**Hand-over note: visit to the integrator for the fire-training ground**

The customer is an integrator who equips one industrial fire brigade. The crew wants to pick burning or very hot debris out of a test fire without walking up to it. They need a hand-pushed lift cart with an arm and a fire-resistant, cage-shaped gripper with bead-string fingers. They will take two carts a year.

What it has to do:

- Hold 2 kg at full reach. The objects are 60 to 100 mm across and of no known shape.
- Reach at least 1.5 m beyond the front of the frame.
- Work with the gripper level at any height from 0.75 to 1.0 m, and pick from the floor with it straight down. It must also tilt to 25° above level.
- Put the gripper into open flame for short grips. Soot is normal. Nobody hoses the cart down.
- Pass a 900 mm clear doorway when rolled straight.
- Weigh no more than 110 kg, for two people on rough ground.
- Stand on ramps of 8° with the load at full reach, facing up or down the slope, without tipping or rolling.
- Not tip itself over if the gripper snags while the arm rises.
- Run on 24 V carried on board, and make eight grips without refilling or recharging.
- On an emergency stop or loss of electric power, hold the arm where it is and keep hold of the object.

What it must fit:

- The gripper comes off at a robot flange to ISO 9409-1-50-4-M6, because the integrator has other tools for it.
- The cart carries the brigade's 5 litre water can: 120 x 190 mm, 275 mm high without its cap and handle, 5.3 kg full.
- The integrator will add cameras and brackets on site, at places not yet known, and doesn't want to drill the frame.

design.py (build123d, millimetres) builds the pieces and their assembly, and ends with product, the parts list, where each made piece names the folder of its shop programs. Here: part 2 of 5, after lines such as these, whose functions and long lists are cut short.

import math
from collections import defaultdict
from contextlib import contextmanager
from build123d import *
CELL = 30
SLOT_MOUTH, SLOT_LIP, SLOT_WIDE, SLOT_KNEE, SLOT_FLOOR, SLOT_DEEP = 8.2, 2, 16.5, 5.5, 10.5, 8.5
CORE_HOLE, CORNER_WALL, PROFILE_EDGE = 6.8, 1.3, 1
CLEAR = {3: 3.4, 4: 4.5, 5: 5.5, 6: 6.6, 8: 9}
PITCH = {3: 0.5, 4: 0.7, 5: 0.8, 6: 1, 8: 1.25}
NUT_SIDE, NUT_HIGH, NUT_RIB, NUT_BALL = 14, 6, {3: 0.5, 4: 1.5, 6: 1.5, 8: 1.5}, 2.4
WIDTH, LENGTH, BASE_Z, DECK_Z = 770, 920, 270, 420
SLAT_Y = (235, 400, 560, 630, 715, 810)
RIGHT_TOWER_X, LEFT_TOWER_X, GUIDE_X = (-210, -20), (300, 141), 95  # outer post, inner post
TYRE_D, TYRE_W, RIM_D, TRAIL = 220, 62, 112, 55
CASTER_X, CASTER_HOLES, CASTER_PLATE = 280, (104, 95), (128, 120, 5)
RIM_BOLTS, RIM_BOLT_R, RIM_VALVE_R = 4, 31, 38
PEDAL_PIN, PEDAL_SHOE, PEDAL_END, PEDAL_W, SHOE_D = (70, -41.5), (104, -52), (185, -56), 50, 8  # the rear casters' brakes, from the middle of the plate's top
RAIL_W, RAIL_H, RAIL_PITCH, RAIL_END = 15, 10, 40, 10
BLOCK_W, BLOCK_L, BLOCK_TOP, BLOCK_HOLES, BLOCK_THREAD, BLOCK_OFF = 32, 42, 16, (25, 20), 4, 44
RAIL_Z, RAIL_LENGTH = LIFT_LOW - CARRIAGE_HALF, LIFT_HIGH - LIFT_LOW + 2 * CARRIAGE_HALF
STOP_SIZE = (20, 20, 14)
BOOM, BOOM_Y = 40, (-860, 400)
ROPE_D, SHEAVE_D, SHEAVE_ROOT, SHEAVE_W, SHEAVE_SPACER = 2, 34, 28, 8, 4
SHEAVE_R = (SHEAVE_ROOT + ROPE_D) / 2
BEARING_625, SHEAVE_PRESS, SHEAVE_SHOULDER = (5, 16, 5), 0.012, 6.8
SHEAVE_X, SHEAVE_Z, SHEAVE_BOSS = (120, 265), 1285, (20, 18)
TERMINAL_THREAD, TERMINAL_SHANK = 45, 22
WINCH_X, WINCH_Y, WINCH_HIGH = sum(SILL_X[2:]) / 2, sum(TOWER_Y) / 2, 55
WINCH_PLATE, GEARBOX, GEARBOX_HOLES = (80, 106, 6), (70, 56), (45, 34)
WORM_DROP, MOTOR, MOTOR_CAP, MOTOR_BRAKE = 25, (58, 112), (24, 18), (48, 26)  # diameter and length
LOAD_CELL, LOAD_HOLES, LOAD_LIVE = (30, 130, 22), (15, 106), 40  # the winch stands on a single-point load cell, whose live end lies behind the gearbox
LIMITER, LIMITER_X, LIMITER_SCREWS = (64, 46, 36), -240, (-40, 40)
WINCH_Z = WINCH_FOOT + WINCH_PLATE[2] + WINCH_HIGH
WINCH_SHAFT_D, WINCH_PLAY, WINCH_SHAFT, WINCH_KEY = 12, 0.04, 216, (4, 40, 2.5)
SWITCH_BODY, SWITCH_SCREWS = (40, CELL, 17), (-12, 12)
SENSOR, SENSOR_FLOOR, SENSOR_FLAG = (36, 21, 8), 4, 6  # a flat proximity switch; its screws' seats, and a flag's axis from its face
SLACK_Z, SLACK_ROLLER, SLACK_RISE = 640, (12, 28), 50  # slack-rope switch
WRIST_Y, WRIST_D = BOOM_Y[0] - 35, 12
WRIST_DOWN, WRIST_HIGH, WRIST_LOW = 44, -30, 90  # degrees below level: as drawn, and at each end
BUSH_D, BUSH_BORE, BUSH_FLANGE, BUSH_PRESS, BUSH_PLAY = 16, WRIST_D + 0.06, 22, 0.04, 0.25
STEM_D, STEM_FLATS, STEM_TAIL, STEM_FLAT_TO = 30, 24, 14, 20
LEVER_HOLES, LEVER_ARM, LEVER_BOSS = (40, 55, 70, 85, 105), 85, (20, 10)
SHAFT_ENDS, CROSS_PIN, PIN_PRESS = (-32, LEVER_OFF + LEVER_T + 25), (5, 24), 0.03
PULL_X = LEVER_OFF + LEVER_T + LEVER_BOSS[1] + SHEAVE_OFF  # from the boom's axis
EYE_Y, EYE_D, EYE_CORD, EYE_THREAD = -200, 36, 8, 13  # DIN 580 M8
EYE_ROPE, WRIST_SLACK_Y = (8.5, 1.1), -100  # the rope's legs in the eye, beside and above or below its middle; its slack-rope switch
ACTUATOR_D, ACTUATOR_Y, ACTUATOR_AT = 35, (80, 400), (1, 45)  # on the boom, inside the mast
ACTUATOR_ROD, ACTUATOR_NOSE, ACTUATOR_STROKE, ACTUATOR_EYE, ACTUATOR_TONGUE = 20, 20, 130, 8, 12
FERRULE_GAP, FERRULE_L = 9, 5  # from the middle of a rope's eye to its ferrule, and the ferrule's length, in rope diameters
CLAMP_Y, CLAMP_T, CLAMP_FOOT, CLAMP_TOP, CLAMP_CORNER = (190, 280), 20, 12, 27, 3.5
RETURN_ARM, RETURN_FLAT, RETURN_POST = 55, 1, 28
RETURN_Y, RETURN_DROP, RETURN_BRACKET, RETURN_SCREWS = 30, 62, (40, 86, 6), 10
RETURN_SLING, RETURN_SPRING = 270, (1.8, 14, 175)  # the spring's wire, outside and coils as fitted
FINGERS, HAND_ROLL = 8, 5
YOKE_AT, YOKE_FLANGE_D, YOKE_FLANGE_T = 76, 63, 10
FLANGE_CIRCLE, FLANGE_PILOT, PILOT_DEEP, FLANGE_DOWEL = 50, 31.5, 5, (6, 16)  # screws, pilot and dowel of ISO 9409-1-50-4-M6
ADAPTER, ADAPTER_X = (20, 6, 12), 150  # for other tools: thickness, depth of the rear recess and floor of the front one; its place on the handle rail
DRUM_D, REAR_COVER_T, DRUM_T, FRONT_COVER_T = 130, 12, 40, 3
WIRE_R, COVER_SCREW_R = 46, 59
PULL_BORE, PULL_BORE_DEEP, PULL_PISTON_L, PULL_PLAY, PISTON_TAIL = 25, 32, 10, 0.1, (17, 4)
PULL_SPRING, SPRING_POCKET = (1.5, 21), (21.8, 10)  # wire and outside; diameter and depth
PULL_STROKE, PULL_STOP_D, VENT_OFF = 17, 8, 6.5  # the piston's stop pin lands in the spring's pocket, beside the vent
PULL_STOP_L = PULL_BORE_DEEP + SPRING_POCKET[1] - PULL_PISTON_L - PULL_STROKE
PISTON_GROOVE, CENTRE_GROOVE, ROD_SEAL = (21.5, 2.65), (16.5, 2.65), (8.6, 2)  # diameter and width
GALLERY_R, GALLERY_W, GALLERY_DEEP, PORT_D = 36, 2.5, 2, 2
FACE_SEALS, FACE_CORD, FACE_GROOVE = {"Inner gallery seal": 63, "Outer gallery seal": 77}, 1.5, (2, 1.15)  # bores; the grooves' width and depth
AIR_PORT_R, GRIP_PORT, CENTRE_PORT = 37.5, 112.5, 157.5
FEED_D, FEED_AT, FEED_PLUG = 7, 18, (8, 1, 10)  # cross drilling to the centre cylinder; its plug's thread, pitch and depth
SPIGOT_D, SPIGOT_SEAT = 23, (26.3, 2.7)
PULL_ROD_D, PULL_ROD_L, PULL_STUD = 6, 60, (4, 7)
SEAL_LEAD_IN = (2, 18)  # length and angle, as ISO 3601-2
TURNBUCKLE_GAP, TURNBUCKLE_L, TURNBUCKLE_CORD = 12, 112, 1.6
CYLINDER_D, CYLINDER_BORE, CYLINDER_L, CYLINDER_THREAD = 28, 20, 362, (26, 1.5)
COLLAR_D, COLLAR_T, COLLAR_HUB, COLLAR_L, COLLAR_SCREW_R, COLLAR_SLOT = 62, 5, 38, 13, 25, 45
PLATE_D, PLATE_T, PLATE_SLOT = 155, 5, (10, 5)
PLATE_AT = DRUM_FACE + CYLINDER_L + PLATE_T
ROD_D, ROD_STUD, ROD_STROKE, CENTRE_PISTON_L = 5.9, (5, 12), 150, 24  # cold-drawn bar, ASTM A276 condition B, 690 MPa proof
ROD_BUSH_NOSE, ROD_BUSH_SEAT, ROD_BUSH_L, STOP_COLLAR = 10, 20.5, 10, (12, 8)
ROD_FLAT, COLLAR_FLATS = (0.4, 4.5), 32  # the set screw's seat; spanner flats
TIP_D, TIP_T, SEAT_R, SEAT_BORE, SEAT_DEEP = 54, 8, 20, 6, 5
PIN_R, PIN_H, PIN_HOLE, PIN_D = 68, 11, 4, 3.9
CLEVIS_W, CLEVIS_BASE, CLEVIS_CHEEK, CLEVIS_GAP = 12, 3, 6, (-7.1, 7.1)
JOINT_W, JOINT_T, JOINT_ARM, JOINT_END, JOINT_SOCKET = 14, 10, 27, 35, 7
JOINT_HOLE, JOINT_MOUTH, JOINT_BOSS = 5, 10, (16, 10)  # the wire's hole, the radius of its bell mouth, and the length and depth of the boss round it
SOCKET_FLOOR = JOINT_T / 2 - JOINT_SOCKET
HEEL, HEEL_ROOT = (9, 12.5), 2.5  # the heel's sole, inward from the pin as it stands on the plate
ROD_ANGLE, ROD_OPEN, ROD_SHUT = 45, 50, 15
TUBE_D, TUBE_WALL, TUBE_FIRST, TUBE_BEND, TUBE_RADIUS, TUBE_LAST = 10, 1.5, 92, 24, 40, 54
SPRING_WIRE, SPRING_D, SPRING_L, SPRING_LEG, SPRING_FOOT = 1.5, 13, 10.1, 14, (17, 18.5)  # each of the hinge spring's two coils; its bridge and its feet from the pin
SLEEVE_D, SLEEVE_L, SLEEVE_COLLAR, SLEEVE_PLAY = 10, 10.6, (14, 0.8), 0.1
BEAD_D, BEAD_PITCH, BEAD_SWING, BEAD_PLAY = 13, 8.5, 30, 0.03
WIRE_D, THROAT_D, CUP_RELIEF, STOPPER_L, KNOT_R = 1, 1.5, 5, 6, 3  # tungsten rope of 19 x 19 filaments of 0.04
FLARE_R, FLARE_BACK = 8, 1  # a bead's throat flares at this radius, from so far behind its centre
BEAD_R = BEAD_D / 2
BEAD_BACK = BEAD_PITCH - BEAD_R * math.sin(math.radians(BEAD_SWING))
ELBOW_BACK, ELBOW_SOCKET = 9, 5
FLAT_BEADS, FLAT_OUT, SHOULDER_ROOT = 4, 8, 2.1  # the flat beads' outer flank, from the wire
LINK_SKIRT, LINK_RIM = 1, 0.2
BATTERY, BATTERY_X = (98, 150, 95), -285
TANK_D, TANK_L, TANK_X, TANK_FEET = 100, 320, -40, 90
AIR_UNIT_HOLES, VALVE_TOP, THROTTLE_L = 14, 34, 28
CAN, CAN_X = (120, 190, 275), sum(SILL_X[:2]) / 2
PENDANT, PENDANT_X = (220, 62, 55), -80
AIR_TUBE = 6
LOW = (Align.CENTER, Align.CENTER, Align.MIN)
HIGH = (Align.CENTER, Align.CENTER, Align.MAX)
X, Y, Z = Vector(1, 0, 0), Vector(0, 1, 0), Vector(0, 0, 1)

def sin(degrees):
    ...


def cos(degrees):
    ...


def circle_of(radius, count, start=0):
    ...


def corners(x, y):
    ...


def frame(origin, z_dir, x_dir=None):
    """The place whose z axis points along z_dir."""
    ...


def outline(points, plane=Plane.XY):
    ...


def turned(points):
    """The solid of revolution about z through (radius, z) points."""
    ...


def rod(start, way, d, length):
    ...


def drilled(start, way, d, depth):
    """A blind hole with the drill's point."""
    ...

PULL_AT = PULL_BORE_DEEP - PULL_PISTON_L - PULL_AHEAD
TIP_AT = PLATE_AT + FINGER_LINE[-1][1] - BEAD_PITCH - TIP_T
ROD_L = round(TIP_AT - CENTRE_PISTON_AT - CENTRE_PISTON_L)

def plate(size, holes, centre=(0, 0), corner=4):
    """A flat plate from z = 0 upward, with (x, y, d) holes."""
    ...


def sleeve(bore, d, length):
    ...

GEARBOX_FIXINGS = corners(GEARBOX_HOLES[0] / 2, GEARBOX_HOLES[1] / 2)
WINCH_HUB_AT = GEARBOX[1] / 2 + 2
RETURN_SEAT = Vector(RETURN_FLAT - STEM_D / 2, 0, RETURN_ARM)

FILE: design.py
FLANGE_SCREWS = circle_of(FLANGE_CIRCLE / 2, 4, 45)
YOKE_SCREWS = circle_of(FLANGE_CIRCLE / 2, 4, 45 + HAND_ROLL)
DOWEL_PLACE, YOKE_DOWEL = (circle_of(FLANGE_CIRCLE / 2, 1, 270 + roll)[0] for roll in (0, HAND_ROLL))


def make_yoke():
    """A stem on the wrist shaft (x) that ends in the hand's flange."""
    stem, face, pilot = STEM_D / 2, YOKE_AT + YOKE_FLANGE_T, FLANGE_PILOT / 2 - 0.02
    with BuildPart() as part:
        add(turned([(0, -STEM_TAIL), (stem - 1, -STEM_TAIL), (stem, 1 - STEM_TAIL), (stem, YOKE_AT - 2), (stem + 2, YOKE_AT), (YOKE_FLANGE_D / 2, YOKE_AT), (YOKE_FLANGE_D / 2, face),
                    (pilot, face), (pilot, face + PILOT_DEEP - 0.5), (pilot - 0.5, face + PILOT_DEEP), (0, face + PILOT_DEEP)]))
        with Locations([(side * (STEM_FLATS / 2 + 5), 0, STEM_FLAT_TO) for side in (-1, 1)]):
            Box(10, STEM_D, 2 * STEM_FLAT_TO, align=HIGH, mode=Mode.SUBTRACT)
        with Locations(RETURN_SEAT):
            Box(2 * RETURN_FLAT, STEM_D, 16, align=(Align.MAX, Align.CENTER, Align.CENTER), mode=Mode.SUBTRACT)
        add(drilled(RETURN_SEAT, X, 4.2, 11).fuse(rod(RETURN_SEAT, X, 5, 8)), mode=Mode.SUBTRACT)
        add([rod(-way * stem, way, d, STEM_D) for way, d in ((X, WRIST_D), (Y, CROSS_PIN[0] - PIN_PRESS))], mode=Mode.SUBTRACT)
        add([rod((x, y, YOKE_AT), Z, CLEAR[6], YOKE_FLANGE_T) for x, y in YOKE_SCREWS], mode=Mode.SUBTRACT)
        add(rod((*YOKE_DOWEL, YOKE_AT), Z, FLANGE_DOWEL[0] - PIN_PRESS, YOKE_FLANGE_T), mode=Mode.SUBTRACT)
    return part.part


CLAMP_AT = Vector(ACTUATOR_AT[0] - BOOM / 2, ACTUATOR_AT[1])
CLAMP_EAR, CLAMP_SLIT = Vector(27, 10), 2  # seat of the screw across the slit, from the actuator's axis
CLAMP_HEAD = ((35, -20), (35, CLAMP_EAR.Y), (20, CLAMP_EAR.Y), (12, CLAMP_TOP), (-12, CLAMP_TOP), (-23, 14), (-23, -22), (-CLAMP_AT.X, -22))
CLAMP_OUTLINE = [(0, -12), (CLAMP_FOOT, -12), (CLAMP_FOOT, 14), *[(CLAMP_AT.X + x, CLAMP_AT.Y + y) for x, y in CLAMP_HEAD]]


def make_actuator_clamp():
    """A slit clamp for the actuator's tube; its foot lies against the boom's side (x = 0), and its top carries a tube clip."""
    with BuildPart() as part:
        with BuildSketch() as sketch:
            Polygon(*CLAMP_OUTLINE, align=None)
            fillet(sketch.vertices(), CLAMP_CORNER)
            with Locations(CLAMP_AT):
                Circle(ACTUATOR_D / 2, mode=Mode.SUBTRACT)
                Rectangle(40, CLAMP_SLIT, align=(Align.MIN, Align.CENTER), mode=Mode.SUBTRACT)
        extrude(amount=CLAMP_T / 2, both=True)
        add([rod((0, 0, 0), X, CLEAR[6], CLAMP_FOOT), rod(CLAMP_AT, Y, 4, CLAMP_TOP)], mode=Mode.SUBTRACT)
        slit = CLAMP_AT + X * CLAMP_EAR.X
        add(rod(slit, Y, CLEAR[5], CLAMP_EAR.Y).fuse(rod(slit, -Y, 5, 12), drilled(slit, -Y, 4.2, 14)), mode=Mode.SUBTRACT)
    return part.part


# ---- Hand: drum with eight wire pistons

WIRE_PLACES = circle_of(WIRE_R, FINGERS)
COVER_SCREWS = circle_of(COVER_SCREW_R, FINGERS, 22.5)
REAR_COVER_SCREWS = circle_of(COVER_SCREW_R, 4, 22.5)
COLLAR_SCREWS = circle_of(COLLAR_SCREW_R, 4)
AIR_PORTS = [(AIR_PORT_R * cos(a), AIR_PORT_R * sin(a)) for a in (GRIP_PORT, CENTRE_PORT)]
GALLERY_PORTS = circle_of(GALLERY_R, FINGERS) + circle_of(GALLERY_R, 1, GRIP_PORT)
FEED_OUT = Vector(cos(CENTRE_PORT), sin(CENTRE_PORT))
FEED_MOUTH, FEED_LONG, FEED_DEEP = FEED_OUT * (DRUM_D / 2) + Z * FEED_AT, DRUM_D / 2 - 1, DRUM_T - FEED_AT + 5


def make_drum():
    """The bores open to the rear (z = 0). A gallery between two O-rings under the front cover feeds all of them, and a cross drilling feeds the centre cylinder."""
    with BuildPart() as part:
        Cylinder(DRUM_D / 2, DRUM_T, align=LOW)
        chamfer(part.edges().filter_by(GeomType.CIRCLE), 0.5)
        with Locations((0, 0, DRUM_T - FACE_GROOVE[1])):
            add([sleeve(bore, bore + 2 * FACE_GROOVE[0], FACE_GROOVE[1]) for bore in FACE_SEALS.values()], mode=Mode.SUBTRACT)
        with Locations((0, 0, DRUM_T - GALLERY_DEEP)):
            add(sleeve(2 * GALLERY_R - GALLERY_W, 2 * GALLERY_R + GALLERY_W, GALLERY_DEEP), mode=Mode.SUBTRACT)
        bore, guide, seal, seal_z = PULL_BORE / 2, PULL_ROD_D / 2 + 0.05, ROD_SEAL[0] / 2, DRUM_T - ROD_SEAL[1]
        station = turned([(0, 0), (bore + 0.5, 0), (bore, 0.5), (bore, PULL_BORE_DEEP), (guide, PULL_BORE_DEEP), (guide, seal_z), (seal, seal_z), (seal, DRUM_T), (0, DRUM_T)])
        with Locations(WIRE_PLACES):
            add(station, mode=Mode.SUBTRACT)
        add([rod((x, y, DRUM_T), -Z, PORT_D, DRUM_T - PULL_BORE_DEEP + 1) for x, y in GALLERY_PORTS], mode=Mode.SUBTRACT)
        add(rod(Z * DRUM_T, -Z, *SPIGOT_SEAT).fuse(drilled(Z * DRUM_T, -Z, 10, FEED_DEEP)), mode=Mode.SUBTRACT)
        add(rod(FEED_MOUTH, -FEED_OUT, FEED_D, FEED_LONG).fuse(rod(FEED_MOUTH, -FEED_OUT, FEED_PLUG[0], FEED_PLUG[2])), mode=Mode.SUBTRACT)
        for places, z, way, d, depth, pilot in DRUM_THREADS:
            add([drilled((x, y, z), way, d - PITCH[d], pilot).fuse(rod((x, y, z), way, d, depth)) for x, y in places], mode=Mode.SUBTRACT)
    return part.part


# Places, face, way in, thread, its depth and the depth drilled
DRUM_THREADS = [(FLANGE_SCREWS, 0, Z, 6, 15, 18), (REAR_COVER_SCREWS, 0, Z, 4, 10, 13), (AIR_PORTS, 0, Z, 5, 7, PULL_BORE_DEEP),
                (COVER_SCREWS, DRUM_T, -Z, 3, 8, 10), (COLLAR_SCREWS, DRUM_T, -Z, 4, 10, 12)]


def disc(d, thick, holes):
    """A round plate from z = 0 upward; holes: (places, d)."""
    with BuildPart() as part:
        with BuildSketch():
            Circle(d / 2)
            for places, hole in holes:
                with Locations(places):
                    Circle(hole / 2, mode=Mode.SUBTRACT)
        extrude(amount=thick)
    return part.part


REAR_COVER_HOLES = [([(0, 0)], FLANGE_PILOT), (FLANGE_SCREWS, CLEAR[6]), (REAR_COVER_SCREWS, CLEAR[4]), (circle_of(WIRE_R + VENT_OFF, FINGERS), 3), (AIR_PORTS, 12)]
ROD_HOLES = (WIRE_PLACES, PULL_ROD_D + 0.4)


def make_rear_cover():
    """It seats the pistons' return springs, ends their stroke and vents their rear sides."""
    with BuildPart() as part:
        add(disc(DRUM_D, REAR_COVER_T, REAR_COVER_HOLES))
        add([rod((x, y, REAR_COVER_T), -Z, *SPRING_POCKET) for x, y in WIRE_PLACES], mode=Mode.SUBTRACT)
        add(rod((*DOWEL_PLACE, 0), Z, FLANGE_DOWEL[0] + PIN_PRESS, REAR_COVER_T), mode=Mode.SUBTRACT)
    return part.part


def make_tool_adapter():
    """Its rear (z = 0) fits the yoke's spigot, dowel and screws, and its front is a robot's flange with recess and threads.
    The hole in its middle is for the screw that stows it."""
    thick, rear, front = ADAPTER
    with BuildPart() as part:
        add(disc(YOKE_FLANGE_D, thick, [([(0, 0)], CLEAR[6]), (FLANGE_SCREWS, 6), ([DOWEL_PLACE], FLANGE_DOWEL[0] + PIN_PRESS)]))
        add([rod((0, 0, z), Z, FLANGE_PILOT, deep) for z, deep in ((0, rear), (front, thick - front))], mode=Mode.SUBTRACT)
    return part.part


def make_front_cover():
    return disc(DRUM_D, FRONT_COVER_T, [ROD_HOLES, (COVER_SCREWS, CLEAR[3]), (COLLAR_SCREWS, CLEAR[4]), ([(0, 0)], SPIGOT_D + 0.5)])


PULL_TAPPED = PULL_STUD[1] + 1.5


def make_pull_piston():
    """The boss on its front keeps the port open at the end of the stroke; the tail guides the return spring and ends in the stop pin."""
    r, groove, top, tail, end = (PULL_BORE - PULL_PLAY) / 2, PISTON_GROOVE[0] / 2, PULL_PISTON_L - 1, PISTON_TAIL[0] / 2, -PISTON_TAIL[1]
    a, b = (top - PISTON_GROOVE[1]) / 2, (top + PISTON_GROOVE[1]) / 2
    pin = [(0, -PULL_STOP_L), (PULL_STOP_D / 2 - 0.5, -PULL_STOP_L), (PULL_STOP_D / 2, 0.5 - PULL_STOP_L), (PULL_STOP_D / 2, end)]
    with BuildPart() as part:
        add(turned([*pin, (tail - 0.5, end), (tail, end + 0.5), (tail, 0), (r, 0), (r, a), (groove, a), (groove, b), (r, b), (r, top - 0.5), (r - 0.5, top), (5, top), (5, PULL_PISTON_L), (0, PULL_PISTON_L)]))
        add(drilled(Z * PULL_PISTON_L, -Z, 3.3, PULL_PISTON_L).fuse(rod(Z * PULL_PISTON_L, -Z, PULL_STUD[0], PULL_TAPPED)), mode=Mode.SUBTRACT)
    return part.part


def stud_points(d, length):
    """A threaded stud that hangs from a shoulder at z = 0, with its relief."""
    r, root = d / 2, d / 2 - 0.7 * PITCH[d]
    return [(0, -length), (root, -length), (r, r - root - length), (r, -1.5), (root, -1.5), (root, 0)]


PULL_EYE = PULL_ROD_L - 4
PULL_NOSE_R = PULL_ROD_D / 2 - SEAL_LEAD_IN[0] * math.tan(math.radians(SEAL_LEAD_IN[1]))


def make_pull_rod():
    """Both ends of its running face lead the rod seal on."""
    r, lead = PULL_ROD_D / 2, SEAL_LEAD_IN[0]
    with BuildPart() as part:
        add(turned(stud_points(*PULL_STUD) + [(PULL_NOSE_R, 0), (r, lead), (r, PULL_ROD_L - lead), (PULL_NOSE_R, PULL_ROD_L), (0, PULL_ROD_L)]))
        add(rod((-r, 0, PULL_EYE), X, 2, PULL_ROD_D), mode=Mode.SUBTRACT)
    return part.part


# ---- Hand: centre cylinder, plates and rod

CYLINDER_RELIEF, CYLINDER_VENT = (23.8, 2.5), CYLINDER_L - COLLAR_L - 8
BUSH_SEAT_DEEP = CYLINDER_L - CYLINDER_VENT + 3  # the seat runs on past the vent, so the piston's O-ring goes in clear of its edge
BUSH_SEAT_POINTS = [(d / 2, CYLINDER_L - deep) for d, deep in ((ROD_BUSH_SEAT + 0.8, 0), (ROD_BUSH_SEAT, 0.4), (ROD_BUSH_SEAT, BUSH_SEAT_DEEP), (CYLINDER_BORE - 0.4, BUSH_SEAT_DEEP + 1.5))]


SPIGOT_END, THREAD_START = 0.2 - FRONT_COVER_T - SPIGOT_SEAT[1], 0.5
SPIGOT_POINTS = [(SPIGOT_D / 2 - 0.4, SPIGOT_END), (SPIGOT_D / 2, SPIGOT_END + 0.4), (SPIGOT_D / 2, THREAD_START)]


def make_cylinder():
    """From the front cover's face (z = 0) to the hinge plate; its spigot passes the cover into an O-ring in the drum."""
    bore, thread, relief, r = CYLINDER_BORE / 2, CYLINDER_THREAD[0] / 2, CYLINDER_RELIEF[0] / 2, CYLINDER_D / 2

    def end(z, shoulder, way):
        run_out = shoulder - way * CYLINDER_RELIEF[1]
        return [(thread - 1, z), (thread, z + way), (thread, run_out), (relief, run_out), (relief, shoulder), (r, shoulder)]

    with BuildPart() as part:
        add(turned([(bore, CYLINDER_L), (bore, SPIGOT_END), *SPIGOT_POINTS, *end(THREAD_START, COLLAR_L, 1), *end(CYLINDER_L, CYLINDER_L - COLLAR_L, -1)[::-1]]))
        add(rod((0, 0, CYLINDER_VENT), -Y, 2, r), mode=Mode.SUBTRACT)
        add(turned([(0, CYLINDER_L), *BUSH_SEAT_POINTS, (0, BUSH_SEAT_POINTS[-1][1])]), mode=Mode.SUBTRACT)
    return part.part


def make_cylinder_flange():
    """The two are tightened against each other on the bench, by their flats, to 30 N m with nickel paste on the threads: 9 kN, or 105 MPa
    on the cylinder's shoulder. Their slots then let the hinge plate be turned into line with the drum."""
    r = CYLINDER_THREAD[0] / 2
    with BuildPart() as part:
        add(turned([(r, 0), (COLLAR_D / 2, 0), (COLLAR_D / 2, COLLAR_T), (COLLAR_HUB / 2, COLLAR_T), (COLLAR_HUB / 2, COLLAR_L - 1), (COLLAR_HUB / 2 - 1, COLLAR_L), (r, COLLAR_L)]))
        with BuildSketch():
            with PolarLocations(0, len(COLLAR_SCREWS)):
                SlotArc(Edge.make_circle(COLLAR_SCREW_R, start_angle=-COLLAR_SLOT / 2, end_angle=COLLAR_SLOT / 2), CLEAR[4])
        extrude(amount=COLLAR_T, mode=Mode.SUBTRACT)
        add([block(sorted((side * COLLAR_FLATS / 2, side * COLLAR_HUB)), (-COLLAR_HUB, COLLAR_HUB), (COLLAR_T, COLLAR_L)) for side in (-1, 1)], mode=Mode.SUBTRACT)
    return part.part


CENTRE_TAPPED = ROD_STUD[1] + 2
CENTRE_GROOVES = [(3, CENTRE_GROOVE[1], (CYLINDER_BORE - PULL_PLAY - CENTRE_GROOVE[0]) / 2), (10, 1.5, 1), (14, 1.5, 1), (18, 1.5, 1)]  # place, width, depth


def make_centre_piston():
    """One O-ring at the cool end, behind three labyrinth grooves."""
    r = (CYLINDER_BORE - PULL_PLAY) / 2
    grooves = [p for z, wide, deep in CENTRE_GROOVES for p in ((r, z), (r - deep, z), (r - deep, z + wide), (r, z + wide))]
    with BuildPart() as part:
        add(turned([(0, 0), (r, 0), *grooves, (r, CENTRE_PISTON_L - 0.5), (r - 0.5, CENTRE_PISTON_L), (0, CENTRE_PISTON_L)]))
        add(drilled(Z * CENTRE_PISTON_L, -Z, 4.2, CENTRE_TAPPED + 3).fuse(rod(Z * CENTRE_PISTON_L, -Z, ROD_STUD[0], CENTRE_TAPPED)), mode=Mode.SUBTRACT)
    return part.part


STOP_COLLAR_AT = PLATE_AT - PLATE_T - ROD_BUSH_L - STOP_COLLAR[1]
ROD_FLAT_AT = STOP_COLLAR_AT + STOP_COLLAR[1] / 2 - (TIP_AT - ROD_L)


def make_piston_rod():
    """The stop collar's set screw stands in a notch. Under load the rod is drawn in, and the jammed fingers carry the tip plate."""
    end = stud_points(*ROD_STUD) + [(ROD_D / 2, 0)]
    with BuildPart() as part:
        add(turned(end + [(r, ROD_L - z) for r, z in end[::-1]]))
        with Locations((ROD_D - ROD_FLAT[0], 0, ROD_FLAT_AT)):
            Box(ROD_D, ROD_D, ROD_FLAT[1], mode=Mode.SUBTRACT)
    return part.part


def make_rod_bush():
    """Its nose is pressed in the hinge plate, and its body centres the plate on the cylinder."""
    body, nose = ROD_BUSH_SEAT / 2 - 0.03, (ROD_BUSH_NOSE + BUSH_PRESS) / 2
    return turned([(3, -ROD_BUSH_L), (body - 0.5, -ROD_BUSH_L), (body, 0.5 - ROD_BUSH_L), (body, 0), (nose, 0), (nose, PLATE_T - 0.4), (nose - 0.4, PLATE_T), (3, PLATE_T)])


CLEVIS_Y = (CLEVIS_GAP[0] - CLEVIS_CHEEK, CLEVIS_GAP[1] + CLEVIS_CHEEK)
CLEVIS_SCREWS = (CLEVIS_Y[0] + CLEVIS_CHEEK / 2 + 0.1, CLEVIS_Y[1] - CLEVIS_CHEEK / 2 - 0.1)
PLATE_CLEVIS_HOLES = [(PIN_R * cos(a) - y * sin(a), PIN_R * sin(a) + y * cos(a)) for a in range(0, 360, 360 // FINGERS) for y in CLEVIS_SCREWS]


def make_hinge_plate():
    """Each wire passes a radial slot without touching it."""
    with BuildPart() as part:
        add(disc(PLATE_D, PLATE_T, [([(0, 0)], ROD_BUSH_NOSE), (COLLAR_SCREWS, 4), (PLATE_CLEVIS_HOLES, CLEAR[3])]))
        with BuildSketch():
            with PolarLocations(WIRE_R, FINGERS):
                SlotOverall(*PLATE_SLOT)
        extrude(amount=PLATE_T, mode=Mode.SUBTRACT)
    return part.part


SEATS = circle_of(SEAT_R, FINGERS)


def make_tip_plate():
    """A bore for the socket of each finger; the wire goes on to its stopper behind."""
    with BuildPart() as part:
        Cylinder(TIP_D / 2, TIP_T, align=LOW)
        with Locations(Pos(0, 0, TIP_T)):
            Hole(ROD_STUD[0] / 2)
            with Locations(SEATS):
                CounterBoreHole(THROAT_D / 2, SEAT_BORE / 2, SEAT_DEEP)
    return part.part


# ---- Finger


def make_clevis():
    """Stands on the hinge plate (z = 0), with the pin along y."""
    with BuildPart() as part:
        with BuildSketch(Plane.XZ.offset(-CLEVIS_Y[1])):
            Rectangle(CLEVIS_W, PIN_H, align=(Align.CENTER, Align.MIN))
            with Locations((0, PIN_H)):
                Circle(CLEVIS_W / 2)
                Circle(PIN_HOLE / 2, mode=Mode.SUBTRACT)
        extrude(amount=CLEVIS_Y[1] - CLEVIS_Y[0])
        with Locations((0, sum(CLEVIS_GAP) / 2, CLEVIS_BASE)):
            Box(2 * CLEVIS_W, CLEVIS_GAP[1] - CLEVIS_GAP[0], 2 * PIN_H, align=LOW, mode=Mode.SUBTRACT)
        add([drilled((0, y, 0), Z, 2.5, 7.2).fuse(rod((0, y, 0), Z, 3, 6)) for y in CLEVIS_SCREWS], mode=Mode.SUBTRACT)
    return part.part


PIN_SPAN, CLIP_GROOVE, PIN_END = 2 * (CLEVIS_Y[1] + SLEEVE_L + SLEEVE_COLLAR[1] + SLEEVE_PLAY), (3.2, 0.7), 1.5  # groove for DIN 6799 3.2


def make_hinge_pin():
    r, half = PIN_D / 2, PIN_SPAN / 2
    out = half + CLIP_GROOVE[1]
    end = [(r, half), (CLIP_GROOVE[0] / 2, half), (CLIP_GROOVE[0] / 2, out), (r, out), (r, out + PIN_END - 0.3), (r - 0.3, out + PIN_END), (0, out + PIN_END)]
    return turned([(x, -z) for x, z in end[::-1]] + end)


def make_spring_sleeve():
    """An arbor on each end of the hinge pin; its collar keeps the spring's coil on."""
    bore, r, collar, end = PIN_HOLE / 2, SLEEVE_D / 2, SLEEVE_COLLAR[0] / 2, SLEEVE_L + SLEEVE_COLLAR[1]
    return turned([(bore, 0), (r - 0.4, 0), (r, 0.4), (r, SLEEVE_L), (collar, SLEEVE_L), (collar, end), (bore, end)])


def make_hinge_joint():
    """Turns about y; its arm points along -x, and the support rod stands along z. Its heel lands on the hinge plate when the finger is shut.
    The wire enters by a bell mouth, and bends there to 21 times its diameter."""
    sole = [(PIN_H * sin(ROD_SHUT) - inward * cos(ROD_SHUT), -PIN_H * cos(ROD_SHUT) - inward * sin(ROD_SHUT)) for inward in HEEL]
    with BuildPart() as part:
        with BuildSketch(Plane.XZ) as sketch:
            Rectangle(JOINT_END, JOINT_T, align=(Align.MAX, Align.CENTER))
            Circle(JOINT_T / 2)
            Polygon((sole[1][0], 0), *sole[::-1], (sole[0][0], 0), align=None)
            with Locations((-JOINT_END, 0)):
                Rectangle(*JOINT_BOSS, align=(Align.MIN, Align.MAX))
            fillet([v for v in sketch.vertices() if abs(v.Y + JOINT_T / 2) < 0.01 and -JOINT_ARM < v.X < -1], HEEL_ROOT)
            Circle(PIN_HOLE / 2, mode=Mode.SUBTRACT)
        extrude(amount=JOINT_W / 2, both=True)
        with Locations((-JOINT_ARM, 0, JOINT_T / 2)):
            CounterBoreHole(JOINT_HOLE / 2, TUBE_D / 2 + 0.05, JOINT_SOCKET)
        with BuildSketch(Plane.XZ.shift_origin((-JOINT_ARM, 0, SOCKET_FLOOR - JOINT_MOUTH))):
            Rectangle(JOINT_HOLE / 2 + JOINT_MOUTH, JOINT_MOUTH, align=Align.MIN)
            with Locations((JOINT_HOLE / 2 + JOINT_MOUTH, JOINT_MOUTH)):
                Circle(JOINT_MOUTH, mode=Mode.SUBTRACT)
        revolve(axis=Axis((-JOINT_ARM, 0, 0), Z), mode=Mode.SUBTRACT)
    return part.part


TUBE_KNEE = TUBE_FIRST + TUBE_RADIUS * math.tan(math.radians(TUBE_BEND / 2))
TUBE_END = Vector(0, 0, TUBE_KNEE) + Vector(-sin(TUBE_BEND), 0, cos(TUBE_BEND)) * (TUBE_KNEE - TUBE_FIRST + TUBE_LAST)


def make_support_rod():
    with BuildPart() as part:
        with BuildLine(Plane.XZ) as path:
            FilletPolyline((0, 0), (0, TUBE_KNEE), (TUBE_END.X, TUBE_END.Z), radius=TUBE_RADIUS)
        with BuildSketch():
            Circle(TUBE_D / 2)
            Circle(TUBE_D / 2 - TUBE_WALL, mode=Mode.SUBTRACT)
        sweep(path=path.line)
    return part.part


def flare():
    """The section of a bead's throat as it opens toward the nose; the wire bends on it to 17 times its diameter."""
    centre = THROAT_D / 2 + FLARE_R
    with BuildSketch() as sketch:
        with Locations((0, -FLARE_BACK)):
            Rectangle(BEAD_D, FLARE_R, align=(Align.CENTER, Align.MIN))
            with Locations((-centre, 0), (centre, 0)):
                Circle(FLARE_R, mode=Mode.SUBTRACT)
    return sketch.sketch


def flat_nose(back):
    """A cylinder about y with straight flanks. The next bead lands on its outer shoulder (+x) when it is straight, so that the finger bends
    inward only and passes the hinge's moment on. The wire passes its centre and leaves by a fan slot."""
    shoulder = BEAD_PITCH - BEAD_BACK
    with BuildPart() as part:
        with BuildSketch(Plane.XZ) as sketch:
            Polygon((-BEAD_R, -back), (FLAT_OUT, -back), (FLAT_OUT, shoulder), (0, shoulder), (0, 0), (-BEAD_R, 0), align=None)
            Circle(BEAD_R)
            with Locations((0, -back)):
                Rectangle(BEAD_D, BEAD_D, align=(Align.CENTER, Align.MAX), mode=Mode.SUBTRACT)
            fillet([v for v in sketch.vertices() if abs(v.Y - shoulder) < 0.01 and 0 < v.X < BEAD_R], SHOULDER_ROOT)
        extrude(amount=BEAD_R, both=True)
        with BuildSketch(Plane.XZ):
            add(flare())
        extrude(amount=THROAT_D / 2, both=True, mode=Mode.SUBTRACT)
        add(rod((0, 0, 0), -Z, THROAT_D, back), mode=Mode.SUBTRACT)
    return part.part


def make_elbow():
    with BuildPart() as part:
        add(flat_nose(ELBOW_BACK))
        add(rod((0, 0, -ELBOW_BACK), Z, TUBE_D + 0.1, ELBOW_SOCKET), mode=Mode.SUBTRACT)
    return part.part


CUP_R, HORN_R = BEAD_R + BEAD_PLAY, SHOULDER_ROOT + 0.1


def trough():
    """The hollow that rides on a flat bead; its outer horn is rounded to clear the root of the shoulder."""
    with BuildPart() as part:
        with BuildSketch(Plane.XZ) as sketch:
            with Locations((0, -BEAD_PITCH)):
                Circle(CUP_R)
            with Locations((0, -BEAD_BACK)):
                Rectangle(2 * BEAD_D, BEAD_D, align=(Align.CENTER, Align.MAX))
            fillet([v for v in sketch.vertices() if abs(v.Y + BEAD_BACK) < 0.01 and 0 < v.X < BEAD_R], HORN_R)
        extrude(amount=BEAD_D, both=True)
    return part.part


def make_flat_bead():
    with BuildPart() as part:
        add(flat_nose(BEAD_BACK))
        add(trough(), mode=Mode.SUBTRACT)
    return part.part


def ball_nose():
    """A ball with a straight skirt. The wire passes its centre and leaves by a bell mouth."""
    with BuildPart() as part:
        with BuildSketch(Plane.XZ):
            Circle(BEAD_R)
            Rectangle(BEAD_D, BEAD_D, align=(Align.CENTER, Align.MIN), mode=Mode.INTERSECT)
            Rectangle(BEAD_D, BEAD_BACK, align=(Align.CENTER, Align.MAX))
            with Locations((THROAT_D / 2, 0)):
                Rectangle(BEAD_D, 2 * BEAD_D, align=(Align.MAX, Align.CENTER), mode=Mode.SUBTRACT)
            add(flare(), mode=Mode.SUBTRACT)
        revolve(axis=Axis.Z)
    return part.part


LINK_FOOT = ((-BEAD_R - LINK_RIM, FLAT_OUT), (-BEAD_R - LINK_RIM, BEAD_R + LINK_RIM))


def make_link_bead():
    """Its flat-sided foot rides on the last flat bead, and its ball carries the first cup bead."""
    with BuildPart() as part:
        add(ball_nose())
        add(block(*LINK_FOOT, (-BEAD_BACK, -LINK_SKIRT)))
        add(trough(), mode=Mode.SUBTRACT)
        add(rod((0, 0, 0), -Z, THROAT_D, BEAD_BACK), mode=Mode.SUBTRACT)
    return part.part


CUP_FLOOR = math.sqrt(CUP_R ** 2 - (CUP_RELIEF / 2) ** 2) - BEAD_PITCH
CUP_APEX = CUP_FLOOR + CUP_RELIEF / 2 * math.tan(math.radians(30))


def cup():
    """The hollow that bears on a ring of a bead's ball; a 120 degree cone relieves its middle."""
    with BuildPart() as part:
        with Locations((0, 0, -BEAD_PITCH)):
            Sphere(CUP_R)
        add(turned([(0, CUP_FLOOR - 1), (CUP_RELIEF / 2, CUP_FLOOR - 1), (CUP_RELIEF / 2, CUP_FLOOR), (0, CUP_APEX)]))
    return part.part


def make_cup_bead():
    with BuildPart() as part:
        add(ball_nose())
        add(cup(), mode=Mode.SUBTRACT)
    return part.part


SHANK_D, SHANK_L = SEAT_BORE + 0.04, SEAT_DEEP - 0.5


def make_tip_socket():
    """A cup on a shank, which is pressed in the tip plate; when heat eases the fit, the wire holds it there."""
    throat, shank = THROAT_D / 2, SHANK_D / 2
    with BuildPart() as part:
        add(turned([(throat, -BEAD_BACK), (BEAD_R, -BEAD_BACK), (BEAD_R, 0), (shank, 0), (shank, SHANK_L - 0.3), (shank - 0.3, SHANK_L), (throat, SHANK_L)]))
        add(cup(), mode=Mode.SUBTRACT)
    return part.part


# ---- Bought parts, drawn to their catalogue outlines

CAP_HEADS = {3: (5.5, 2.5), 4: (7, 3), 5: (8.5, 4), 6: (10, 5), 8: (13, 6)}  # ISO 4762: head and key


def hexagon(across_flats, start, length):
    with BuildPart() as part:
        with BuildSketch(Plane.XY.offset(start)):
            RegularPolygon(across_flats / 2, 6, major_radius=False)
        extrude(amount=length)
    return part.part


def block(x, y, z):
    """A box between (from, to) on each axis."""
    return Solid.make_box(x[1] - x[0], y[1] - y[0], z[1] - z[0], Plane((x[0], y[0], z[0])))


def bought(*solids, less=()):
    with BuildPart() as part:
        add(list(solids))
        if less:
            add(list(less), mode=Mode.SUBTRACT)
    return part.part

def make_screw(d, length):
    head, key = CAP_HEADS[d]
    return bought(rod((0, 0, 0), Z, head, d), rod((0, 0, 0), -Z, d, length), less=[hexagon(key, 0.45 * d, d)])


def make_set_screw(d, length):
    return bought(rod((0, 0, 0), -Z, d, length), less=[hexagon(d / 2, -2, 2)])


def make_tapping_screw():
    return bought(turned([(0, -9.5), (1.45, -8), (1.45, 0), (2.8, 0), (2.8, 1.4), (1.8, 2.2), (0, 2.2)]), less=[block((-1.4, 1.4), (-0.4, 0.4), (1, 3)), block((-0.4, 0.4), (-1.4, 1.4), (1, 3))])


def make_slot_nut(d):
    """It slides along x and bears on the slot's lips at z = 0; a sprung ball on the slot's floor keeps it where it is pushed."""
    half = [(3.9, NUT_RIB[d]), (3.9, 0), (NUT_SIDE / 2, 0), (NUT_SIDE / 2, 1.6 - NUT_HIGH), (NUT_SIDE / 2 - 1.6, -NUT_HIGH)]
    with BuildPart() as part:
        extrude(outline(half + [(-y, z) for y, z in half[::-1]], Plane.YZ), NUT_SIDE / 2, both=True)
        Hole(d / 2)
        with Locations((NUT_SIDE / 2 - 0.7 * NUT_BALL, 0, SLOT_LIP - SLOT_DEEP + NUT_BALL / 2)):
            Sphere(NUT_BALL / 2)
    return part.part


NUTS = {"Nut M5": (5, 8, 4.7), "Nut M8": (8, 13, 6.8), "Thin nut M5": (5, 8, 2.7)}  # ISO 4032 and 4035: thread, flats and height
WASHER_M3, WASHER_M4, SHEAVE_WASHER = (3.2, 7, 0.5), (4.3, 9, 0.8), (5.3, 15, 1.2)  # ISO 7089 and 7093


def make_nut(d, flats, high):
    return bought(hexagon(flats, 0, high), less=[rod((0, 0, 0), Z, d, high)])


def make_lock_nut():
    return bought(make_nut(6, 10, 5.2), turned([(3, 5.2), (4.7, 5.2), (4, 7), (3, 7)]))


def make_end_cap(size):
    return bought(plate((size, size, 3), [], corner=2), rod((0, 0, 0), -Z, CORE_HOLE + 0.06, 8))


def make_dowel(d, length):
    r = d / 2
    return turned([(0, 0), (r - 0.4, 0), (r, 0.5), (r, length - 0.5), (r - 0.4, length), (0, length)])


def make_e_clip():
    return bought(sleeve(CLIP_GROOVE[0], 7, 0.6), less=[block((0, 4), (-1.35, 1.35), (0, 1))])


def make_o_ring(bore, cord):
    with BuildPart() as part:
        Torus((bore + cord) / 2, cord / 2)
    return part.part


def make_bearing_inner():
    return sleeve(BEARING_625[0], 8.5, BEARING_625[2])


def make_bearing_outer():
    return sleeve(8.6, BEARING_625[1], BEARING_625[2])


CASTER_FIXINGS = corners(CASTER_HOLES[0] / 2, CASTER_HOLES[1] / 2)
AXLE_Z, AXLE_NUT = TYRE_D / 2 - BASE_Z, (12, 19, 8)


def make_caster_plate():
    """The plate's top is z = 0."""
    t = CASTER_PLATE[2]
    return bought(plate(CASTER_PLATE, [(x, y, CLEAR[8]) for x, y in CASTER_FIXINGS], corner=10).moved(Pos(0, 0, -t)), turned([(0, -t), (44, -t), (44, -11), (40, -14), (0, -14)]))


def make_caster_race():
    return turned([(0, -14.2), (40, -14.2), (45, -18), (45, -27), (42, -30), (0, -30)])


def make_caster_fork():
    leg = [(-42, -30), (46, -30), (62, -70), (TRAIL + 17, AXLE_Z - 6), (TRAIL + 8, AXLE_Z - 17), (TRAIL - 10, AXLE_Z - 17), (TRAIL - 20, AXLE_Z - 4), (-30, -75)]
    with BuildPart() as part:
        extrude(outline(leg, Plane.YZ), 44, both=True)
        add(block((-40, 40), (-60, 90), (AXLE_Z - 30, -35)), mode=Mode.SUBTRACT)
        add(rod((-54, TRAIL, AXLE_Z), X, 12, 108))
    return part.part


PEDAL_AT, SHOE_AT = Vector(0, *PEDAL_PIN), Vector(0, *PEDAL_SHOE)


def pedal_swing():
    """The angle through which the pedal goes down until its shoe meets the tread."""
    shoe, axle, reach = SHOE_AT - PEDAL_AT, Vector(0, TRAIL, AXLE_Z) - PEDAL_AT, (TYRE_D + SHOE_D) / 2
    return shoe.get_angle(axle) - math.degrees(math.acos((shoe.length ** 2 + axle.length ** 2 - reach ** 2) / (2 * shoe.length * axle.length)))


def make_braked_fork():
    """Its crown reaches back over the pedal's pin."""
    nose = bought(block((-44, 44), (40, PEDAL_AT.Y + 14), (-49, -30)), less=[block((-40, 40), (0, 100), (-60, -35))])
    return bought(make_caster_fork(), nose, rod(PEDAL_AT - X * 46, X, 6, 92))


def make_brake_pedal():
    """Trodden down it latches, presses its shoe on the tread and locks the swivel."""
    line = [PEDAL_PIN, (PEDAL_SHOE[0], PEDAL_SHOE[1] + SHOE_D / 2), (PEDAL_END[0] - 45, PEDAL_END[1]), PEDAL_END]
    with BuildPart() as part:
        extrude(outline([(y, z - 1.5) for y, z in line] + [(y, z + 1.5) for y, z in line[::-1]], Plane.YZ), PEDAL_W / 2, both=True)
        add([rod(PEDAL_AT - X * 39.8, X, 10, 79.6), rod(SHOE_AT - X * 20, X, SHOE_D, 40), block((-10, 10), (PEDAL_AT.Y + 8, PEDAL_AT.Y + 12), (PEDAL_AT.Z - 2, -35))])
        add(rod(PEDAL_AT - X * 40, X, 6.1, 80), mode=Mode.SUBTRACT)
    return part.part


def make_caster_rim():
    """Two dishes bolted together, with the tube's valve."""
    r, w = RIM_D / 2, 24
    half = [(6.05, 39.5), (13, 39.5), (13, 30), (19, 30), (19, 8), (r - 12, 5), (r - 6, w), (r, w + 2), (r, w - 2), (r - 4, w - 2)]
    bolts = [hexagon(13, -13, 26).moved(Pos(x, y)) for x, y in circle_of(RIM_BOLT_R, RIM_BOLTS, 45)]
    return bought(turned(half + [(x, -z) for x, z in half[::-1]]), *bolts, rod((RIM_VALVE_R, 0, 0), (-0.2, 0, 1), 8, 30))


def make_caster_tyre():
    r, w, bead = TYRE_D / 2, TYRE_W / 2, RIM_D / 2
    with BuildPart() as part:
        with BuildSketch(Plane.XZ):
            with BuildLine():
                Polyline((bead, 22), (bead - 4, 22), (bead - 4, -22), (bead, -22), (bead, -25))
                ThreePointArc((bead, -25), (r - 32, -w), (r - 8, -21))
                ThreePointArc((r - 8, -21), (r, 0), (r - 8, 21))
                ThreePointArc((r - 8, 21), (r - 32, w), (bead, 25))
                Line((bead, 25), (bead, 22))
            make_face()
            with Locations([(r, z) for z in (-14, -6, 6, 14)]):
                Rectangle(11, 2, mode=Mode.SUBTRACT)
        revolve(axis=Axis.Z)
    return part.part


RAIL_HOLES = range(RAIL_END, int(RAIL_LENGTH), RAIL_PITCH)
RAIL_FREE = len(RAIL_HOLES) // 2  # holes that lie well below the carriage as drawn


def make_guide_rail():
    """Lies on z = 0 along x."""
    holes = [turned([(0, 0), (1.75, 0), (1.75, 5.5), (3, 5.5), (3, RAIL_H), (0, RAIL_H)]).moved(Pos(x, 0)) for x in RAIL_HOLES]
    races = [block((0, RAIL_LENGTH), (y - 1, y + 1), (6, 8)) for y in (-RAIL_W / 2, RAIL_W / 2)]
    return bought(block((0, RAIL_LENGTH), (-RAIL_W / 2, RAIL_W / 2), (0, RAIL_H)), less=holes + races)


BLOCK_FIXINGS = corners(BLOCK_HOLES[1] / 2, BLOCK_HOLES[0] / 2)


def make_guide_block():
    along = (-BLOCK_L / 2, BLOCK_L / 2)
    channel = block(along, (-RAIL_W / 2 - 0.04, RAIL_W / 2 + 0.04), (0, RAIL_H + 0.04))
    body = bought(block(along, (-BLOCK_W / 2, BLOCK_W / 2), (4, BLOCK_TOP)), less=[channel, *[rod((x, y, BLOCK_TOP), -Z, 3, BLOCK_THREAD) for x, y in BLOCK_FIXINGS]])
    return bought(body, *[block(along, sorted((side * (RAIL_W / 2 - 0.9), side * (RAIL_W / 2 + 1))), (6.04, 7.96)) for side in (-1, 1)])


def make_buffer():
    return bought(plate(STOP_SIZE, [(0, 0, CLEAR[4])], corner=2), less=[rod((0, 0, 5), Z, 8, STOP_SIZE[2])])


def make_limit_switch():
    """It senses the flag through its -y face, which lies flush with the post's side."""
    body = plate(SENSOR, [(x, 0, CLEAR[4]) for x in SWITCH_SCREWS], (0, (SENSOR[1] - CELL) / 2), 2)
    return bought(body, less=[rod((x, 0, SENSOR_FLOOR), Z, 8, SENSOR[2]) for x in SWITCH_SCREWS])


def make_slack_switch():
    return bought(plate(SWITCH_BODY, [(x, 0, CLEAR[4]) for x in SWITCH_SCREWS], corner=2), less=[rod((x, 0, 5), Z, 8, SWITCH_BODY[2]) for x in SWITCH_SCREWS])


def falling_rope(z):
    """The x of a lift rope between its outer sheave and its drum."""
    return WINCH_X + SHEAVE_R + (SHEAVE_X[1] - WINCH_X) * (z - WINCH_Z) / (SHEAVE_Z - WINCH_Z)


SLACK_X = LEFT_TOWER_X[0] - CELL / 2
LIFT_ROPE_GAP, WRIST_ROPE_GAP = SLACK_X - falling_rope(SLACK_Z + SLACK_RISE), ACTUATOR_AT[1] - EYE_ROPE[1] - BOOM / 2


def make_slack_roller(rope):
    """The switch's sprung lever, as a taut rope at this height holds it back; it stands along x."""
    (d, wide), hub = SLACK_ROLLER, Vector(SWITCH_BODY[0] / 2 + 4, 0, SWITCH_BODY[2] / 2)
    axle = Vector(SLACK_RISE, 0, rope - (d + ROPE_D) / 2)
    arm = wide / 2 + 1.5
    return bought(rod(hub - Y * (arm + 2), Y, 8, 2 * arm + 4), rod(hub + Y * arm, axle - hub, 3, (axle - hub).length),
                  rod(axle - Y * (wide / 2), Y, d, wide), rod(axle, Y, 4, arm + 2))


def make_gearmotor():
    """Output along y through the origin. The worm lies under it, with the motor toward -x and the brake on its other end."""
    x, y, worm, neck = GEARBOX[0] / 2, GEARBOX[1] / 2, Z * -WORM_DROP, MOTOR[1] - MOTOR_CAP[1]
    motor = turned([(0, 0), (MOTOR[0] / 2, 0), (MOTOR[0] / 2, neck), (MOTOR_CAP[0] / 2, MOTOR[1]), (0, MOTOR[1])]).moved(frame(worm - X * x, -X))
    return bought(block((-x, x), (-y, y), (-WINCH_HIGH, 6)), rod((0, -y, 0), Y, 2 * x - 10, 2 * y), motor, rod(worm + X * x, X, *MOTOR_BRAKE),
                  less=[rod((0, -y, 0), Y, 22.1, 2 * y)] + [rod((u, v, -WINCH_HIGH), Z, 5, 10) for u, v in GEARBOX_FIXINGS])


LOAD_CELL_FIXINGS = corners(LOAD_HOLES[0] / 2, LOAD_HOLES[1] / 2)


def make_load_cell():
    """A bending beam along y, with a window between its tapped ends."""
    x, y, z = (side / 2 for side in LOAD_CELL)
    window = [rod((-x, at, z), X, 16, 2 * x) for at in (-14, 14)] + [block((-x, x), (-14, 14), (z - 4, z + 4))]
    return bought(block((-x, x), (-y, y), (0, 2 * z)), less=window + [rod((u, v, 0), Z, 6, 2 * z) for u, v in LOAD_CELL_FIXINGS])


def make_load_limiter():
    """A sealed box on a foot, with a cap over its setting screw."""
    foot = plate((LIMITER[0] + 28, 20, 5), [(x, 0, CLEAR[4]) for x in LIMITER_SCREWS])
    return bought(plate(LIMITER, []), foot, rod(Z * LIMITER[2], Z, 12, 2))


def make_gearmotor_sleeve():
    return bought(rod((0, 0, -WINCH_HUB_AT), Z, 22, 2 * WINCH_HUB_AT),
                  less=[rod((0, 0, -WINCH_HUB_AT), Z, WINCH_SHAFT_D, 2 * WINCH_HUB_AT), block((0, 7.8), (-WINCH_KEY[0] / 2, WINCH_KEY[0] / 2), (-WINCH_HUB_AT, WINCH_HUB_AT))])


def make_winch_key():
    with BuildPart() as part:
        with BuildSketch(Plane.YZ.offset(WINCH_SHAFT_D / 2 - WINCH_KEY[2])):
            SlotOverall(WINCH_KEY[1], WINCH_KEY[0], rotation=90)
        extrude(amount=WINCH_KEY[0])
    return part.part


ACTUATOR_L = ACTUATOR_Y[1] - ACTUATOR_Y[0]


def wrist_rope(down):
    """The mean length of the rope's two legs from the eye bolt to the lever's sheave; near the end, the lower one is bent over the shaft."""
    eye, sheave = Vector(0, EYE_Y - WRIST_Y, ACTUATOR_AT[1]), Vector(PULL_X, -LEVER_ARM * sin(down), LEVER_ARM * cos(down))
    span = (sheave - eye).length
    lifted = max(0, (WRIST_D + ROPE_D) / 2 + SHEAVE_R - sheave.cross(eye).X / -span)
    return span + lifted ** 2 / (4 * LEVER_ARM)


# The tube is so set in its clamps that the outer end switch trips just before the yoke meets its buffer, with the rope still taut; the inner one then trips at 31 degrees above level
RAM_LEFT = round(wrist_rope(WRIST_LOW) - wrist_rope(WRIST_DOWN))
ACTUATOR_OUT = ACTUATOR_NOSE + ACTUATOR_STROKE - RAM_LEFT
WRIST_RATIO = RAM_LEFT / (WRIST_LOW - WRIST_DOWN)


def make_actuator_tube():
    """The rod leaves at z = 0, toward +z."""
    return bought(rod((0, 0, 0), -Z, ACTUATOR_D, ACTUATOR_L), less=[rod((0, 0, 0), -Z, ACTUATOR_ROD + 0.1, ACTUATOR_STROKE + 40)])


def make_actuator_rod():
    eye = rod((-ACTUATOR_ROD, 0, ACTUATOR_OUT - ACTUATOR_EYE), X, 6.1, 2 * ACTUATOR_ROD)
    flats = [block(sorted((side * ACTUATOR_TONGUE / 2, side * ACTUATOR_ROD)), (-ACTUATOR_ROD, ACTUATOR_ROD), (ACTUATOR_OUT - ACTUATOR_NOSE + 2, ACTUATOR_OUT)) for side in (-1, 1)]
    return bought(rod((0, 0, ACTUATOR_OUT), -Z, ACTUATOR_ROD, ACTUATOR_NOSE + ACTUATOR_STROKE + 40), less=[eye, *flats])


def make_thimble(rope, bore, root, wide):
    r, rim = root / 2, root / 2 + rope
    half = [(bore / 2, wide / 2 - 0.6), (bore / 2 + 0.6, wide / 2), (rim, wide / 2), (rim, 0.85 * rope), (r + 0.3 * rope, 0.55 * rope), (r, 0.2 * rope)]
    return turned([(r, -z) for r, z in half] + half[::-1])


def make_ferrule(rope):
    """An oval sleeve as pressed, with both parts of the rope side by side along y."""
    with BuildPart() as part:
        with BuildSketch():
            SlotOverall(4 * rope, 3 * rope, rotation=90)
            SlotOverall(2 * rope, rope, rotation=90, mode=Mode.SUBTRACT)
        extrude(amount=FERRULE_L * rope)
    return part.part


def make_eye_bolt():
    ring = Solid.make_torus((EYE_D - EYE_CORD) / 2, EYE_CORD / 2 - 0.05, Plane((0, 0, EYE_D / 2), z_dir=Y))
    return bought(ring, turned([(0, -EYE_THREAD), (4, -EYE_THREAD), (4, 0), (10, 0), (10, 3), (6, 6), (0, 6)]))


def make_spring_post():
    """It seats at z = 0, and its eye lies along x."""
    return bought(rod((0, 0, 0), -Z, 5, RETURN_BRACKET[2]), hexagon(8, 0, 8), rod((0, 0, 8), Z, 6, RETURN_POST - 5), less=[rod((-3, 0, RETURN_POST), X, 2.5, 6)])


def make_return_spring():
    """The coils hang from z = 0, with a loop at each end."""
    wire, d, length = RETURN_SPRING
    loops = [Solid.make_torus((d - wire) / 2, wire / 2 - 0.05, Plane((0, 0, z), z_dir=X)) for z in (0, -length)]
    return bought(sleeve(d - 2 * wire, d, length).moved(Pos(0, 0, -length)), *loops)


def make_piston_spring():
    wire, d = PULL_SPRING
    return sleeve(d - 2 * wire, d, SPRING_POCKET[1] + PULL_AT)


def make_rope_terminal():
    top = TERMINAL_THREAD + TERMINAL_SHANK
    return turned([(0, 0), (2.5, 0), (2.5, TERMINAL_THREAD), (3, TERMINAL_THREAD), (3, top - 2), (2, top), (ROPE_D / 2, top), (ROPE_D / 2, TERMINAL_THREAD + 2), (0, TERMINAL_THREAD + 2)])


def make_rope_stop():
    return sleeve(ROPE_D, 7, 8)


def make_wire_stopper():
    return turned([(WIRE_D / 2, 0), (2, 0), (2.5, 0.8), (2.5, STOPPER_L - 1.5), (1.5, STOPPER_L), (WIRE_D / 2, STOPPER_L)])


def make_turnbuckle():
    """Eye at z = 0, open body with a lock nut, hook at the far end."""
    ring, cord, body = 5, TURNBUCKLE_CORD, (32, 80)
    eye = Solid.make_torus(ring, cord, Plane((0, 0, ring + cord), z_dir=X))
    hook = Solid.make_torus(ring, cord, Plane((0, 0, TURNBUCKLE_L - ring - cord), z_dir=Y)).cut(block((1.5, 8), (-2, 2), (TURNBUCKLE_L - 13, TURNBUCKLE_L - 8)))
    frame_ = bought(turned([(0, body[0]), (4, body[0]), (4, body[0] + 5), (6.5, body[0] + 10), (6.5, body[1] - 10), (4, body[1] - 5), (4, body[1]), (0, body[1])]),
                    less=[block((-8, 8), (-3.2, 3.2), (body[0] + 8, body[1] - 8)), block((4.1, 8), (-8, 8), body), block((-8, -4.1), (-8, 8), body)])
    return bought(frame_, eye, hook, rod((0, 0, 2 * ring + cord), Z, 4, 38), rod((0, 0, TURNBUCKLE_L - 2 * ring - cord), -Z, 4, 38), hexagon(7, body[0] - 3.2, 3.2))


LOOP_W, LOOP_L = 11, PULL_ROD_L - PULL_EYE + TURNBUCKLE_GAP + 3.2


def make_wire_loop(length):
    """A crimped ring of wire, from one eye (z = 0) to the next."""
    with BuildPart() as part:
        with BuildLine(Plane.XZ) as path:
            FilletPolyline((-LOOP_W / 2, 0), (LOOP_W / 2, 0), (LOOP_W / 2, length), (-LOOP_W / 2, length), radius=2.5, close=True)
        with BuildSketch(Plane.YZ):
            Circle(WIRE_D / 2 - 0.02)
        sweep(path=path.line)
        add(rod((LOOP_W / 2, 0, 6), Z, 3, 7))
    return part.part


SPRING_Y = CLEVIS_Y[1] + 0.3
SPRING_TIPS = (Vector(-SPRING_FOOT[0], SPRING_FOOT[1], SPRING_WIRE / 2 - PIN_H), Vector(-SPRING_LEG, 0, -(JOINT_T + SPRING_WIRE) / 2).rotate(Axis.Y, ROD_ANGLE))


def make_hinge_spring():
    """A coil about each end of the pin (y), with a leg on the plate; the bridge between them lies under the joint's arm.
    At 7.1 N mm a degree it gives 320 N mm as drawn, against 211 of a level finger's weight, and 533 N mm at 800 MPa when shut."""
    r, (foot, tip) = SPRING_D / 2, SPRING_TIPS
    knee = tip + Y * (SPRING_Y + SPRING_WIRE / 2 + 0.05)
    legs = [(Vector(-r * cos(40), SPRING_Y + SPRING_L - SPRING_WIRE / 2 - 0.05, r * sin(40)), foot), (Vector(-r * sin(ROD_ANGLE), knee.Y, -r * cos(ROD_ANGLE)), knee), (knee, tip)]
    half = bought(sleeve(SPRING_D - SPRING_WIRE, SPRING_D + SPRING_WIRE, SPRING_L).moved(frame(Y * SPRING_Y, Y)),
                  *[rod(a, b - a, SPRING_WIRE - 0.04, (b - a).length) for a, b in legs], *[Solid.make_sphere(SPRING_WIRE / 2).moved(Pos(at)) for at in (knee, foot)])
    return bought(half, half.mirror(Plane.XZ))


def make_stop_collar():
    return bought(sleeve(6, *STOP_COLLAR), less=[rod((0, 0, STOP_COLLAR[1] / 2), X, 4, 8)])


def make_air_fitting():
    """Push-in fitting, M5 to 6 mm tube; it seats at z = 0."""
    return bought(rod((0, 0, 0), -Z, 5, 4), hexagon(10, 0, 6), rod((0, 0, 6), Z, 10, 12), less=[rod((0, 0, -4), Z, 2.5, 22), rod((0, 0, 4), Z, AIR_TUBE + 0.1, 14)])


def make_water_can():
    x, y, z = CAN
    with BuildPart() as part:
        with BuildSketch(Plane.XZ) as section:
            Polygon((-x / 2, 0), (x / 2, 0), (x / 2, z - 50), (28, z), (-28, z), (-x / 2, z - 50), align=None)
            fillet(section.vertices(), 14)
        extrude(amount=y / 2, both=True)
        fillet([edge for face in part.faces().filter_by(Axis.Y) for edge in face.edges()], 12)
        with BuildSketch(Plane.YZ):
            with Locations((25, z + 2)):
                RectangleRounded(110, 64, 22)
                RectangleRounded(78, 34, 12, mode=Mode.SUBTRACT)
        extrude(amount=12, both=True)
        add([rod((0, -58, z - 10), Z, 44, 22), rod((0, -58, z + 12), Z, 52, 18)])
    return part.part


BATTERY_POLES = [Vector(x, -BATTERY[1] / 2 + 20, BATTERY[2]) for x in (-33, 33)]


def make_battery():
    return bought(plate(BATTERY, [], corner=5), *[rod(pole, Z, 10, 12) for pole in BATTERY_POLES])


def make_pole_boot():
    return bought(plate((22, 30, 20), [], corner=6), less=[rod((0, 0, 0), Z, 10, 12)])


TANK_Y, TANK_Z = sum(SLAT_Y[-2:]) / 2, TANK_D / 2 + 8
TANK_FIXINGS = corners(TANK_FEET, SLAT_Y[-1] - TANK_Y)


def make_air_tank():
    """Lies along x on two feet; the outlet is at -x, the filling coupling and check valve at +x, with a gauge that looks up."""
    with BuildPart() as part:
        add(rod((-TANK_L / 2, 0, TANK_Z), X, TANK_D, TANK_L))
        fillet(part.edges().filter_by(GeomType.CIRCLE), 36)
        add(rod((-TANK_L / 2 - 18, 0, TANK_Z), X, 16, TANK_L + 60))
        add([rod((TANK_L / 2 + 24, 0, TANK_Z + z), Z, d, 24) for z, d in ((0, 12), (22, 40))])
        for x in (-TANK_FEET, TANK_FEET):
            add([block((x - 15, x + 15), (-60, 60), (0, 3)), block((x - 12, x + 12), (-28, 28), (3, 24))])
        add([rod((x, y, 0), Z, CLEAR[6], 3) for x, y in TANK_FIXINGS], mode=Mode.SUBTRACT)
    return part.part


def air_unit_holes():
    return [rod((x, 0, 0), Z, 4, 9) for x in (-AIR_UNIT_HOLES, AIR_UNIT_HOLES)]


def make_regulator():
    """Ports toward +x, knob on top, gauge toward -x."""
    return bought(plate((40, 40, 40), []), rod((0, 0, 40), Z, 34, 16), rod((0, 0, 56), Z, 28, 22), rod((-20, 0, 24), -X, 12, 8), rod((-28, 0, 24), -X, 40, 16), less=air_unit_holes())


def make_valve(*coils):
    """Its outlet is on top, between the coils."""
    return bought(plate((38, 50, 30), [], corner=2), block((-11, 11), (min(-25, min(coils) - 14), max(25, max(coils) + 14)), (4, VALVE_TOP)),
                  *[block((-10, 10), (y - 12, y + 12), (VALVE_TOP, VALVE_TOP + 22)) for y in coils], less=[*air_unit_holes(), rod((0, 0, VALVE_TOP), -Z, 5, 6)])


def make_shut_off_valve():
    return bought(plate((40, 40, 40), []), rod((0, 0, 40), Z, 30, 10), block((-20, 20), (-4, 4), (50, 64)), less=air_unit_holes())


def make_throttle():
    """It is screwed into a valve's outlet at z = 0; the needle's knob looks toward +x."""
    return bought(rod((0, 0, 0), -Z, 5, 4), hexagon(10, 0, 6), rod((0, 0, 6), Z, 11, THROTTLE_L - 6), rod((0, 0, 12), X, 6, 14), rod((14, 0, 12), X, 9, 5))


PENDANT_SCREWS = (-PENDANT[0] / 2 - 12, PENDANT[0] / 2 + 12)
